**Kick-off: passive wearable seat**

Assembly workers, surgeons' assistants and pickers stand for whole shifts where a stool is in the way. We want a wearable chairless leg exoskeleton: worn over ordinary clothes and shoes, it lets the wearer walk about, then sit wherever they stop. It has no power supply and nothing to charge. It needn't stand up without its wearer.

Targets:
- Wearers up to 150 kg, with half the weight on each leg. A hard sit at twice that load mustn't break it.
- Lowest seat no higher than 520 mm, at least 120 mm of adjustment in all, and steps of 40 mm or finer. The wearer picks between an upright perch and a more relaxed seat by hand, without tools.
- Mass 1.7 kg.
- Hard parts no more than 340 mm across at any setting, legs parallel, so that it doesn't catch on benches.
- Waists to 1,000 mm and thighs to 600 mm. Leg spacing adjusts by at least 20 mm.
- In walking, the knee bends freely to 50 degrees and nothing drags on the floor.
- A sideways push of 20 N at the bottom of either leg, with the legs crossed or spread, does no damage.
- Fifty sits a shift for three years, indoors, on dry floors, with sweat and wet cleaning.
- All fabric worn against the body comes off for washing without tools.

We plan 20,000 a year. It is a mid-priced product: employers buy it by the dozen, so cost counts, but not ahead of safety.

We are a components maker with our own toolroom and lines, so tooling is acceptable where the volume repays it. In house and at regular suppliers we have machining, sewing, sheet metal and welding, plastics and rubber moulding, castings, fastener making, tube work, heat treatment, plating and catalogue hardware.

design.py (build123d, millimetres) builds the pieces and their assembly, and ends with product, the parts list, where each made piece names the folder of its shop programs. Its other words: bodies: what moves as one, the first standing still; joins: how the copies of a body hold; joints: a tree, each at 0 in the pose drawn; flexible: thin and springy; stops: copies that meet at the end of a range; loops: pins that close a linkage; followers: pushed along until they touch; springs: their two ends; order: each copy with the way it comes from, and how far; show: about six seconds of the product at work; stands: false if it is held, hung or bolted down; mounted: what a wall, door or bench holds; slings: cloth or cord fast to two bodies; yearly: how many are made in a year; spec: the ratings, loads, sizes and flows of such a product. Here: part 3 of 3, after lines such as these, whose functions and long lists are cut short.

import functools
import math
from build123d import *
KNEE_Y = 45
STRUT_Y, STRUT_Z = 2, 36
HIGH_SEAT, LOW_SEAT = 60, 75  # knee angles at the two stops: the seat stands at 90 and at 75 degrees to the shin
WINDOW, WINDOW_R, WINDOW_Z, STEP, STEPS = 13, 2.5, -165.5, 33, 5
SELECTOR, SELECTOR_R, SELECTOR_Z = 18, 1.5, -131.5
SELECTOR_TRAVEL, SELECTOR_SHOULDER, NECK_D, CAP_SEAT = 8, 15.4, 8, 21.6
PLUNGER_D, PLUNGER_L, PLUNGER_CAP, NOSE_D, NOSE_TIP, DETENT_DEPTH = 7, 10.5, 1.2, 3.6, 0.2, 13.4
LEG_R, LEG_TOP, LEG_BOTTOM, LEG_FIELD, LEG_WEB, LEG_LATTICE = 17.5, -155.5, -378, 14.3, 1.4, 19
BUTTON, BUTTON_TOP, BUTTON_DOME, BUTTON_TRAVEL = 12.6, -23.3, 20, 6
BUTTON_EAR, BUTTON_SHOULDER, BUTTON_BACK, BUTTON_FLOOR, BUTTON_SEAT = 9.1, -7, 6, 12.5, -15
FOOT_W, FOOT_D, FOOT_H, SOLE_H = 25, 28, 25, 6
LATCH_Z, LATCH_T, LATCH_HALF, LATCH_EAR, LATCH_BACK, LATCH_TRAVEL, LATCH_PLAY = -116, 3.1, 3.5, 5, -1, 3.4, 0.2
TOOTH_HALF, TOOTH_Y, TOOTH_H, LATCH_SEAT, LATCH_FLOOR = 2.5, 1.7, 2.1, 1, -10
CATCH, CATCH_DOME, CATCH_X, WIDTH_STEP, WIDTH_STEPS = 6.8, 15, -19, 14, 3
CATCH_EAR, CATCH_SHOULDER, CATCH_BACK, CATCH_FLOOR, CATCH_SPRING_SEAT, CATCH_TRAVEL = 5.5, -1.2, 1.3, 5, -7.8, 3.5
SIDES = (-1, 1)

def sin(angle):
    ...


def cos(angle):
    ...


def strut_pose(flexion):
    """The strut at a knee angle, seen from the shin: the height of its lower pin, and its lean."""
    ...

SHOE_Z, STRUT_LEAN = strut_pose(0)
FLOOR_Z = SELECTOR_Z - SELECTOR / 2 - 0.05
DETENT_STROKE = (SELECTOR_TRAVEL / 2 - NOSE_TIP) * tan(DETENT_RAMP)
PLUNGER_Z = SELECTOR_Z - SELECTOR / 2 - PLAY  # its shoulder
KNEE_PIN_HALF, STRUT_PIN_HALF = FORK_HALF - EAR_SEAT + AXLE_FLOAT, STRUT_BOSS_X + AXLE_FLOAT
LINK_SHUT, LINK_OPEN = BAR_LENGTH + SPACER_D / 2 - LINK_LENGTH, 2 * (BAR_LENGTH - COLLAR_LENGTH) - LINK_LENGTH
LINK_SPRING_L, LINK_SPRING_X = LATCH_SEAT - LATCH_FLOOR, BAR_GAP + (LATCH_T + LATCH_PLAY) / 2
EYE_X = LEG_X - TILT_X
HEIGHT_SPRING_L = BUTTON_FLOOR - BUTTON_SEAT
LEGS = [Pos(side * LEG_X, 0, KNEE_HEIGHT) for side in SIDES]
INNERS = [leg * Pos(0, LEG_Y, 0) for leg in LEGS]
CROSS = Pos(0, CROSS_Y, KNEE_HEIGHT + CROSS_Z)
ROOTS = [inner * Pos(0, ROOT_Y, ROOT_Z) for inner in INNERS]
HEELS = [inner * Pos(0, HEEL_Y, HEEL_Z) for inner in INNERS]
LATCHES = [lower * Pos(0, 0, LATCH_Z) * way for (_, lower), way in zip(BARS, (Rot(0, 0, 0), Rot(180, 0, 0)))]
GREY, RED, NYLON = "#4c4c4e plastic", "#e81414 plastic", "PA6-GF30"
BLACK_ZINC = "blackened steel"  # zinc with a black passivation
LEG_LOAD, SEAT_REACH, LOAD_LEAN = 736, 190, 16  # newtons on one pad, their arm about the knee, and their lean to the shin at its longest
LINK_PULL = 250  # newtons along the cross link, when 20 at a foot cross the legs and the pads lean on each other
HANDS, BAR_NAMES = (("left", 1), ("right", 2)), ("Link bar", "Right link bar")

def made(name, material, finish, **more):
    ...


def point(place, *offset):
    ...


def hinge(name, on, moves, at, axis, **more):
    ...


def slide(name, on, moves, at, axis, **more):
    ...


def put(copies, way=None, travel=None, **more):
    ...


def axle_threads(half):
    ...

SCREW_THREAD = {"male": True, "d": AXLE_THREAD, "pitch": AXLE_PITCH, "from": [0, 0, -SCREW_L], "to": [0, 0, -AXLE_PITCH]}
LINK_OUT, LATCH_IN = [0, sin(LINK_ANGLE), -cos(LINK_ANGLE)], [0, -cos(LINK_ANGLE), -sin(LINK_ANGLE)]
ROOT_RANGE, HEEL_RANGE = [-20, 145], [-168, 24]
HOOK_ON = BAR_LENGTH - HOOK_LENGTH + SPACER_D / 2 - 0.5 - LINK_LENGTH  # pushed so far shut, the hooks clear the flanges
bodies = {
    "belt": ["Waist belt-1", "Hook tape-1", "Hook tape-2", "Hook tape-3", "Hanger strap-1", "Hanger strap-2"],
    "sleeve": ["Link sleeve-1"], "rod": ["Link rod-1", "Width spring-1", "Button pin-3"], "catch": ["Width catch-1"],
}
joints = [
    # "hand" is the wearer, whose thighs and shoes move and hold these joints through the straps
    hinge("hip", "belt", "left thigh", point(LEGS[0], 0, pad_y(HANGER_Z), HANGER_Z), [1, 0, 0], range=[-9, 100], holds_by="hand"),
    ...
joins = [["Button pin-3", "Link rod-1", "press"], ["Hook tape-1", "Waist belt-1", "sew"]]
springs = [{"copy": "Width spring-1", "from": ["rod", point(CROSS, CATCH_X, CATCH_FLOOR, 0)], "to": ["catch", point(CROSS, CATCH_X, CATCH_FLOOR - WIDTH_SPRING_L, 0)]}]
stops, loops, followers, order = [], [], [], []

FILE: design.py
for (hand, n), side, leg, inner, root, heel_at in zip(HANDS, SIDES, LEGS, INNERS, ROOTS, HEELS):
    pair, out, latch = (2 * n - 1, 2 * n), [side, 0, 0], LATCHES[n - 1]
    upper, lower = [f"{BAR_NAMES[n - 1]}-{k}" for k in (1, 2)]
    bodies |= {
        f"{hand} thigh": [f"Thigh-{n}", f"Thigh strap-{n}", f"Strap ring-{n}", f"Strut pin-{n}", *[f"Pin screw-{k + 4}" for k in pair], *[f"Thigh tape-{k}" for k in pair]],
        f"{hand} block": [f"End block-{n}", f"Block pin-{n}", f"Tilt pin-{n}"],
        f"{hand} shin": [f"Shin-{n}", f"Knee pin-{n}", *[f"Pin screw-{k}" for k in pair], f"Detent spring-{n}"],
        f"{hand} strut": [f"Strut-{n}"],
        f"{hand} slider": [f"Shoe dowel-{n}", *[f"Slide shoe-{k}" for k in pair]],
        f"{hand} selector": [f"Selector-{n}", f"Selector cap-{n}", f"Cap screw-{n}"],
        f"{hand} plunger": [f"Detent plunger-{n}"],
        f"{hand} leg": [f"{name}-{n}" for name in ("Inner leg", "Foot", "Height spring", "Button pin", "Link lug", "Lug screw", "Link spacer", "Link pin")],
        f"{hand} button": [f"Height button-{n}"],
        f"{hand} upper bar": [upper],
        f"{hand} lower bar": [lower, f"Link spring-{n}"],
        f"{hand} link catch": [f"Link catch-{n}"],
        f"{hand} shoe": [f"Heel fitting-{n}", f"Heel strap-{n}", f"Instep strap-{n}", f"Hook patch-{n}", f"Shoe ring-{n}", *[f"Heel patch-{k}" for k in pair], f"Link pin-{n + 2}", f"Link spacer-{n + 2}"],
    }
    joints += [
        hinge(f"{hand} knee", f"{hand} thigh", f"{hand} shin", point(leg, 0, KNEE_Y, 0), [-1, 0, 0], range=[0, LOW_SEAT], holds_by="hand"),
        hinge(f"{hand} strut head", f"{hand} thigh", f"{hand} strut", point(leg, 0, STRUT_Y, STRUT_Z), [-1, 0, 0]),
        slide(f"{hand} strut slide", f"{hand} shin", f"{hand} slider", point(leg, 0, 0, SHOE_Z), [0, 0, -1], range=[0, round(SHOE_Z - strut_pose(LOW_SEAT)[0], 2)]),
        slide(f"{hand} seat angle", f"{hand} shin", f"{hand} selector", point(leg, 0, 0, SELECTOR_Z), [0, -1, 0], range=[0, SELECTOR_TRAVEL], holds_by=[f"Detent plunger-{n}", f"Selector-{n}"]),
        slide(f"{hand} detent", f"{hand} shin", f"{hand} plunger", point(leg, 0, 0, PLUNGER_Z), [0, 0, -1], range=[0, DETENT_STROKE]),
        slide(f"{hand} height", f"{hand} shin", f"{hand} leg", point(inner, 0, 0, WINDOW_Z), [0, 0, -1], range=[0, STEP * (STEPS - 1)], after={f"{hand} height button": BUTTON_TRAVEL},
              comes_out=True, holds_by=[f"Height button-{n}", f"Shin-{n}"]),
        slide(f"{hand} height button", f"{hand} leg", f"{hand} button", point(inner, 0, 0, WINDOW_Z), [0, 1, 0], range=[0, BUTTON_TRAVEL]),
        hinge(f"{hand} link root", f"{hand} leg", f"{hand} upper bar", point(root), [1, 0, 0], range=ROOT_RANGE, after={f"{hand} heel": -60}, holds_by=[f"Link spacer-{n}", upper]),
        slide(f"{hand} link slide", f"{hand} upper bar", f"{hand} lower bar", point(root), LINK_OUT, range=[LINK_SHUT, LINK_OPEN], after={f"{hand} link catch": LATCH_TRAVEL}, holds_by=[f"Link catch-{n}", upper]),
        slide(f"{hand} link catch", f"{hand} lower bar", f"{hand} link catch", point(latch), LATCH_IN, range=[0, LATCH_TRAVEL]),
        hinge(f"{hand} heel", f"{hand} lower bar", f"{hand} shoe", point(heel_at), [1, 0, 0], range=HEEL_RANGE, holds_by=[f"Link spacer-{n + 2}", lower]),
    ]
    loops.append({"between": [f"{hand} strut", f"{hand} slider"], "at": point(leg, 0, 0, SHOE_Z), "axis": [1, 0, 0]})
    followers.append({"joint": f"{hand} detent", "between": [f"Detent plunger-{n}", f"Selector-{n}"], "toward": -1})
    stops += [
        {"joint": f"{hand} knee", "at": 0, "between": [f"Thigh-{n}", f"Shin-{n}"]},
        # With the selector pushed rearward, the same two pieces stop the knee at HIGH_SEAT
        {"joint": f"{hand} knee", "at": LOW_SEAT, "between": [f"Strut-{n}", f"Selector-{n}"]},
        {"joint": f"{hand} link slide", "at": LINK_OPEN, "between": [upper, lower]},
    ]
    springs += [
        {"copy": f"Height spring-{n}", "from": [f"{hand} leg", point(inner, 0, BUTTON_FLOOR, WINDOW_Z)], "to": [f"{hand} button", point(inner, 0, BUTTON_FLOOR - HEIGHT_SPRING_L, WINDOW_Z)]},
        {"copy": f"Detent spring-{n}", "from": [f"{hand} shin", point(leg, 0, 0, FLOOR_Z - DETENT_DEPTH)], "to": [f"{hand} plunger", point(leg, 0, 0, PLUNGER_Z - PLUNGER_CAP)]},
        {"copy": f"Link spring-{n}", "from": [f"{hand} lower bar", point(latch, LINK_SPRING_X, LATCH_FLOOR, 0)], "to": [f"{hand} link catch", point(latch, LINK_SPRING_X, LATCH_SEAT, 0)]},
    ]
    joins += [
        [f"Foot-{n}", f"Inner leg-{n}", "snap"], [f"Button pin-{n}", f"Inner leg-{n}", "press"],
        *[[f"Shoe dowel-{n}", f"Slide shoe-{k}", "press"] for k in pair], *[[f"{pin}-{n}", f"End block-{n}", "press"] for pin in ("Block pin", "Tilt pin")],
        [f"Link pin-{n}", f"Link lug-{n}", "press"], [f"Link pin-{n + 2}", f"Heel fitting-{n}", "press"],
        [f"Hanger strap-{n}", "Waist belt-1", "sew"], [f"Hook tape-{n + 1}", f"Hanger strap-{n}", "sew"], *[[f"{name}-{n}", f"Instep strap-{n}", "sew"] for name in ("Hook patch", "Shoe ring")],
        *[[f"{tab}-{k}", f"{name}-{n}", "sew"] for tab, name in (("Thigh tape", "Thigh strap"), ("Heel patch", "Heel strap")) for k in pair],
    ]
    order += [
        {"group": f"{hand} inner leg", "steps": [
            put(f"Inner leg-{n}"), put(f"Foot-{n}", [0, 0, -1], 20), put(f"Link lug-{n}", [0, 1, 0], 10), put(f"Lug screw-{n}", [0, 1, 0], 35),
            put(f"Height spring-{n}", [0, -1, 0], 35), put(f"Height button-{n}", [0, -1, 0], 35), put(f"Button pin-{n}", [0, 0, 1], 30)]},
        {"group": f"{hand} detent", "steps": [put(f"Detent plunger-{n}"), put(f"Detent spring-{n}", [0, 0, -1], 15)]},  # with silicone grease on skirt and nose
        {"group": f"{hand} shin", "steps": [  # the selector's neck and front ramp press the plunger down as they pass
            put(f"Shin-{n}"), put(f"@{hand} detent", [0, 0, 1], 180),
            put(f"Selector-{n}", [0, -1, 0], 65, aside={f"Detent plunger-{n}": [0, 0, -DETENT_STROKE]}), put(f"Selector cap-{n}", [0, 1, 0], 15), put(f"Cap screw-{n}", [0, 1, 0], 25)]},
        {"group": f"{hand} lower leg", "steps": [put(f"@{hand} inner leg"), put(f"@{hand} shin", [0, 0, 1], 220, aside={f"Height button-{n}": [0, BUTTON_TRAVEL, 0]})]},
        {"group": f"{hand} strut", "steps": [put(f"Strut-{n}"), put(f"Shoe dowel-{n}", out, 35), put(f"Slide shoe-{pair[0]}", [1, 0, 0], 15), put(f"Slide shoe-{pair[1]}", [-1, 0, 0], 15)]},
        # The straps are sewn apart from the frame, each shoe ring into its eye, and hooked on without tools
        {"group": f"{hand} hanger", "steps": [put(f"Hanger strap-{n}"), put(f"Hook tape-{n + 1}", out, 35)]},
        {"group": f"{hand} thigh strap", "steps": [put(f"Thigh strap-{n}"), put([f"Thigh tape-{k}" for k in pair], [0, 0, 1], 35)]},
        {"group": f"{hand} heel strap", "steps": [put(f"Heel strap-{n}"), put([f"Heel patch-{k}" for k in pair], [0, 0, 1], 15)]},
        {"group": f"{hand} instep strap", "steps": [put(f"Instep strap-{n}"), put(f"Shoe ring-{n}", along=f"Instep strap-{n}"), put(f"Hook patch-{n}", [0, 1, 0], 30)]},
        {"group": f"{hand} harness", "steps": [put(f"@{hand} instep strap"), put(f"@{hand} heel strap", in_place="threaded"), put(f"Heel fitting-{n}", along=f"Heel strap-{n}")]},
        {"group": f"{hand} link catch", "steps": [put(f"Link catch-{n}"), put(f"Link spring-{n}", LATCH_IN, 5)]},
        {"group": f"{hand} lower bar", "steps": [put(lower), put(f"@{hand} link catch", [-side, 0, 0], 15)]},
        {"group": f"{hand} link", "steps": [
            put(f"@{hand} lower bar"), put(upper, path=[[-HOOK_ON * v for v in LINK_OUT], [-side * 15, 0, 0]], aside={f"Link catch-{n}": [LATCH_TRAVEL * v for v in LATCH_IN]})]},
    ]
order += [
    {"group": "rod", "steps": [put("Link rod-1"), put("Width spring-1", [0, -1, 0], 25), put("Width catch-1", [0, -1, 0], 25), put("Button pin-3", [0, 0, 1], 20)]},
    {"group": "belt", "steps": [put("Waist belt-1"), put("Hook tape-1", [0, 0, 1], 40), put("@left hanger", [0, 0, -1], 60), put("@right hanger", [0, 0, -1], 60)]},
    {"group": "cross link", "steps": [
        put("@rod"), put("Link sleeve-1", [-1, 0, 0], 60, aside={"Width catch-1": [0, CATCH_TRAVEL, 0]}),
        put("End block-1", [-1, 0, 0], 35), put("End block-2", [1, 0, 0], 35), put(["Tilt pin-1", "Tilt pin-2"], [0, 1, 0], 25)]},
    put("@cross link"),
]
for (hand, n), side in zip(HANDS, SIDES):
    out, inward = [side, 0, 0], [-side, 0, 0]
    order[-1:-1] = [{"group": f"{hand} side", "steps": [
        put(f"Thigh-{n}"), put(f"@{hand} strut", [0, -1, 0], 50), put(f"Strut pin-{n}", out, 60), put(f"Pin screw-{2 * n + 3}", [-1, 0, 0], 15), put(f"Pin screw-{2 * n + 4}", [1, 0, 0], 15),
        put(f"@{hand} lower leg", [0, 0, -1], 100), put(f"Knee pin-{n}", out, 70), put(f"Pin screw-{2 * n - 1}", [-1, 0, 0], 15), put(f"Pin screw-{2 * n}", [1, 0, 0], 15),
        put(f"@{hand} link", [0, 1, 0], 30), put(f"Link spacer-{n}", [0, 1, 0], 30), put(f"Link pin-{n}", inward, 25),
        put(f"@{hand} harness", [0, 1, 0], 25), put(f"Link spacer-{n + 2}", [0, -1, 0], 30), put(f"Link pin-{n + 2}", inward, 25)]}]
    order += [
        put(f"@{hand} side", [0, 1, 0], 40), put(f"Block pin-{n}", [0, 0, -1], 32),
        put(f"@{hand} thigh strap", in_place="threaded"), put(f"Strap ring-{n}", along=f"Thigh strap-{n}"),
    ]
order += [put("@belt", in_place="threaded")]


def both(**moves):
    return {f"{hand} {name.replace('_', ' ')}": value for hand, _ in HANDS for name, value in moves.items()}


def pace(lead, trail, hip, stride):
    return {"hip": hip, "cross link.turn": stride, f"{lead} knee": 10, f"{trail} knee": 45, f"{lead} link root": 55, f"{lead} heel": -60, f"{trail} link root": 70, f"{trail} heel": -45}


product = {
    "name": "Wearable chair, a passive leg exoskeleton",
    "yearly": 20000,
    "pieces": dict([
        *[made(name, NYLON, GREY) for name in ("Thigh", "Shin", *BAR_NAMES, "Link catch")],
        *[made(name, NYLON, RED) for name in ("Strut", "Selector", "Selector cap", "Inner leg", "Height button", "Link lug", "Heel fitting", "End block", "Link sleeve", "Link rod")],
        *[made(name, "acetal (POM)", "black plastic") for name in ("Slide shoe", "Detent plunger")],
        made("Width catch", NYLON, "light grey plastic"),
        made("Foot", "rubber NR", "#6a6a6a rubber"),  # 70 Shore A
        made("Knee pin", "bolt steel 23MnB4", BLACK_ZINC, threads=axle_threads(KNEE_PIN_HALF)),
        made("Strut pin", "bolt steel 23MnB4", BLACK_ZINC, threads=axle_threads(STRUT_PIN_HALF)),
        made("Pin screw", "bolt steel 23MnB4", BLACK_ZINC, threads=[SCREW_THREAD]),  # with a polyamide locking patch, DIN 267-28
        *[made(name, "bolt steel 23MnB4", BLACK_ZINC) for name in ("Tilt pin", "Block pin")],
        made("Link pin", "cold-heading steel C10C", BLACK_ZINC),
        *[made(name, "stainless steel 304", "stainless steel") for name in ("Height spring", "Width spring", "Detent spring", "Link spring")],
        # All webbing has a loop face, the instep strap two; belt, thigh and instep straps are elastic, the others plain polyester
        *[made(name, "fabric", "#505052 fabric") for name in ("Waist belt", "Hanger strap", "Instep strap")],
        *[made(name, "fabric", "black fabric") for name in ("Thigh strap", "Heel strap")],
        ("Hook tape", {"bought": "sew-on hook tape 25 x 50", "material": "fabric", "finish": "#505052 fabric", "grams": 0.5}),
        ("Thigh tape", {"bought": "sew-on hook tape 25 x 50, black", "material": "fabric", "finish": "black fabric", "grams": 0.5}),
        ("Hook patch", {"bought": "sew-on low-profile hook tape 25 x 40", "material": "fabric", "finish": "#505052 fabric", "grams": 0.3}),
        ("Heel patch", {"bought": "sew-on low-profile hook tape 12 x 30, black", "material": "fabric", "finish": "black fabric", "grams": 0.1}),
        ("Strap ring", {"bought": "rectangular webbing loop 38 mm, acetal, 4.5 mm bars", "material": "acetal (POM)", "finish": "black plastic", "grams": 2.4}),
        ("Shoe ring", {"bought": "rectangular webbing loop 25 mm, acetal, 3.5 mm bars", "material": "acetal (POM)", "finish": "black plastic", "grams": 1}),
        ("Cap screw", {"bought": "TAPPING 2.9x13"}),
        ("Lug screw", {"bought": "TAPPING 3.5x13"}),
        ("Shoe dowel", {"bought": "ISO2338 4x32"}),
        ("Button pin", {"bought": "slotted spring pin ISO 8752 2 x 16, heavy duty, 2.82 kN", "material": "spring steel", "finish": "oiled spring steel", "grams": 0.24, "flexible": True}),
        ("Link spacer", {"bought": "rubber spacer M4, outside 8, 6 long, NBR 70 Shore A", "material": "rubber NBR", "finish": "black rubber", "grams": 0.3}),
    ]),
    "bodies": bodies, "joins": joins, "joints": joints, "stops": stops, "loops": loops, "followers": followers, "springs": springs, "order": order,
    "slings": [["Hanger strap-2", "belt", "right thigh"]],
    "stands": False, "mounted": ["Waist belt-1"],  # worn: the waist holds the belt, and in sitting the feet stand on the floor
    "show": [
        {"move": {"width catch": CATCH_TRAVEL, **both(height_button=BUTTON_TRAVEL, link_catch=LATCH_TRAVEL, link_root=60, heel=-60)}, "seconds": 0.4},
        {"move": {"cross link.slide": WIDTH_STEP, **both(height=2 * STEP, link_slide=LINK_OPEN)}, "seconds": 0.5},
        {"move": {"width catch": 0, **both(height_button=0, link_catch=0)}, "seconds": 0.2},
        {"move": pace("left", "right", 25, -25), "seconds": 0.6},
        {"move": pace("right", "left", 0, 25), "seconds": 0.7},
        {"move": {"hip": 60, "cross link.turn": 0, **both(knee=LOW_SEAT, link_root=95, heel=-80)}, "seconds": 0.9},
        {"move": both(splay=5, tilt=8), "seconds": 0.3},
        {"move": {"hip": 30, **both(splay=0, tilt=0, knee=40, link_root=75, heel=-70)}, "seconds": 0.5},
        {"move": both(seat_angle=SELECTOR_TRAVEL), "seconds": 0.3},
        {"move": {"hip": 50, **both(knee=HIGH_SEAT, link_root=90, heel=-80)}, "seconds": 0.5},
        {"move": {"hip": 0, **both(knee=0, link_root=60, heel=-60)}, "seconds": 0.7},
    ],
    # Rated for a wearer of 150 kg; each of the two equal legs carries half
    # The knee's moment is the wearer's weight on the pad against the floor under the foot; hangers and cross link carry none of it
    "spec": {"grams": 1700, "size": [318, None, None],
             "loads": [{"joint": "left knee", "newton_metres": round(LEG_LOAD * SEAT_REACH / 1000)},
                       {"on": "Foot-1", "newtons": LEG_LOAD, "way": [0, -sin(LOAD_LEAN), cos(LOAD_LEAN)], "at": point(INNERS[0], 0, 0, LEG_BOTTOM - FOOT_H)},
                       {"on": "End block-1", "newtons": LINK_PULL, "way": [1, 0, 0], "at": point(CROSS, -EYE_X, 0, 0)}]},
}
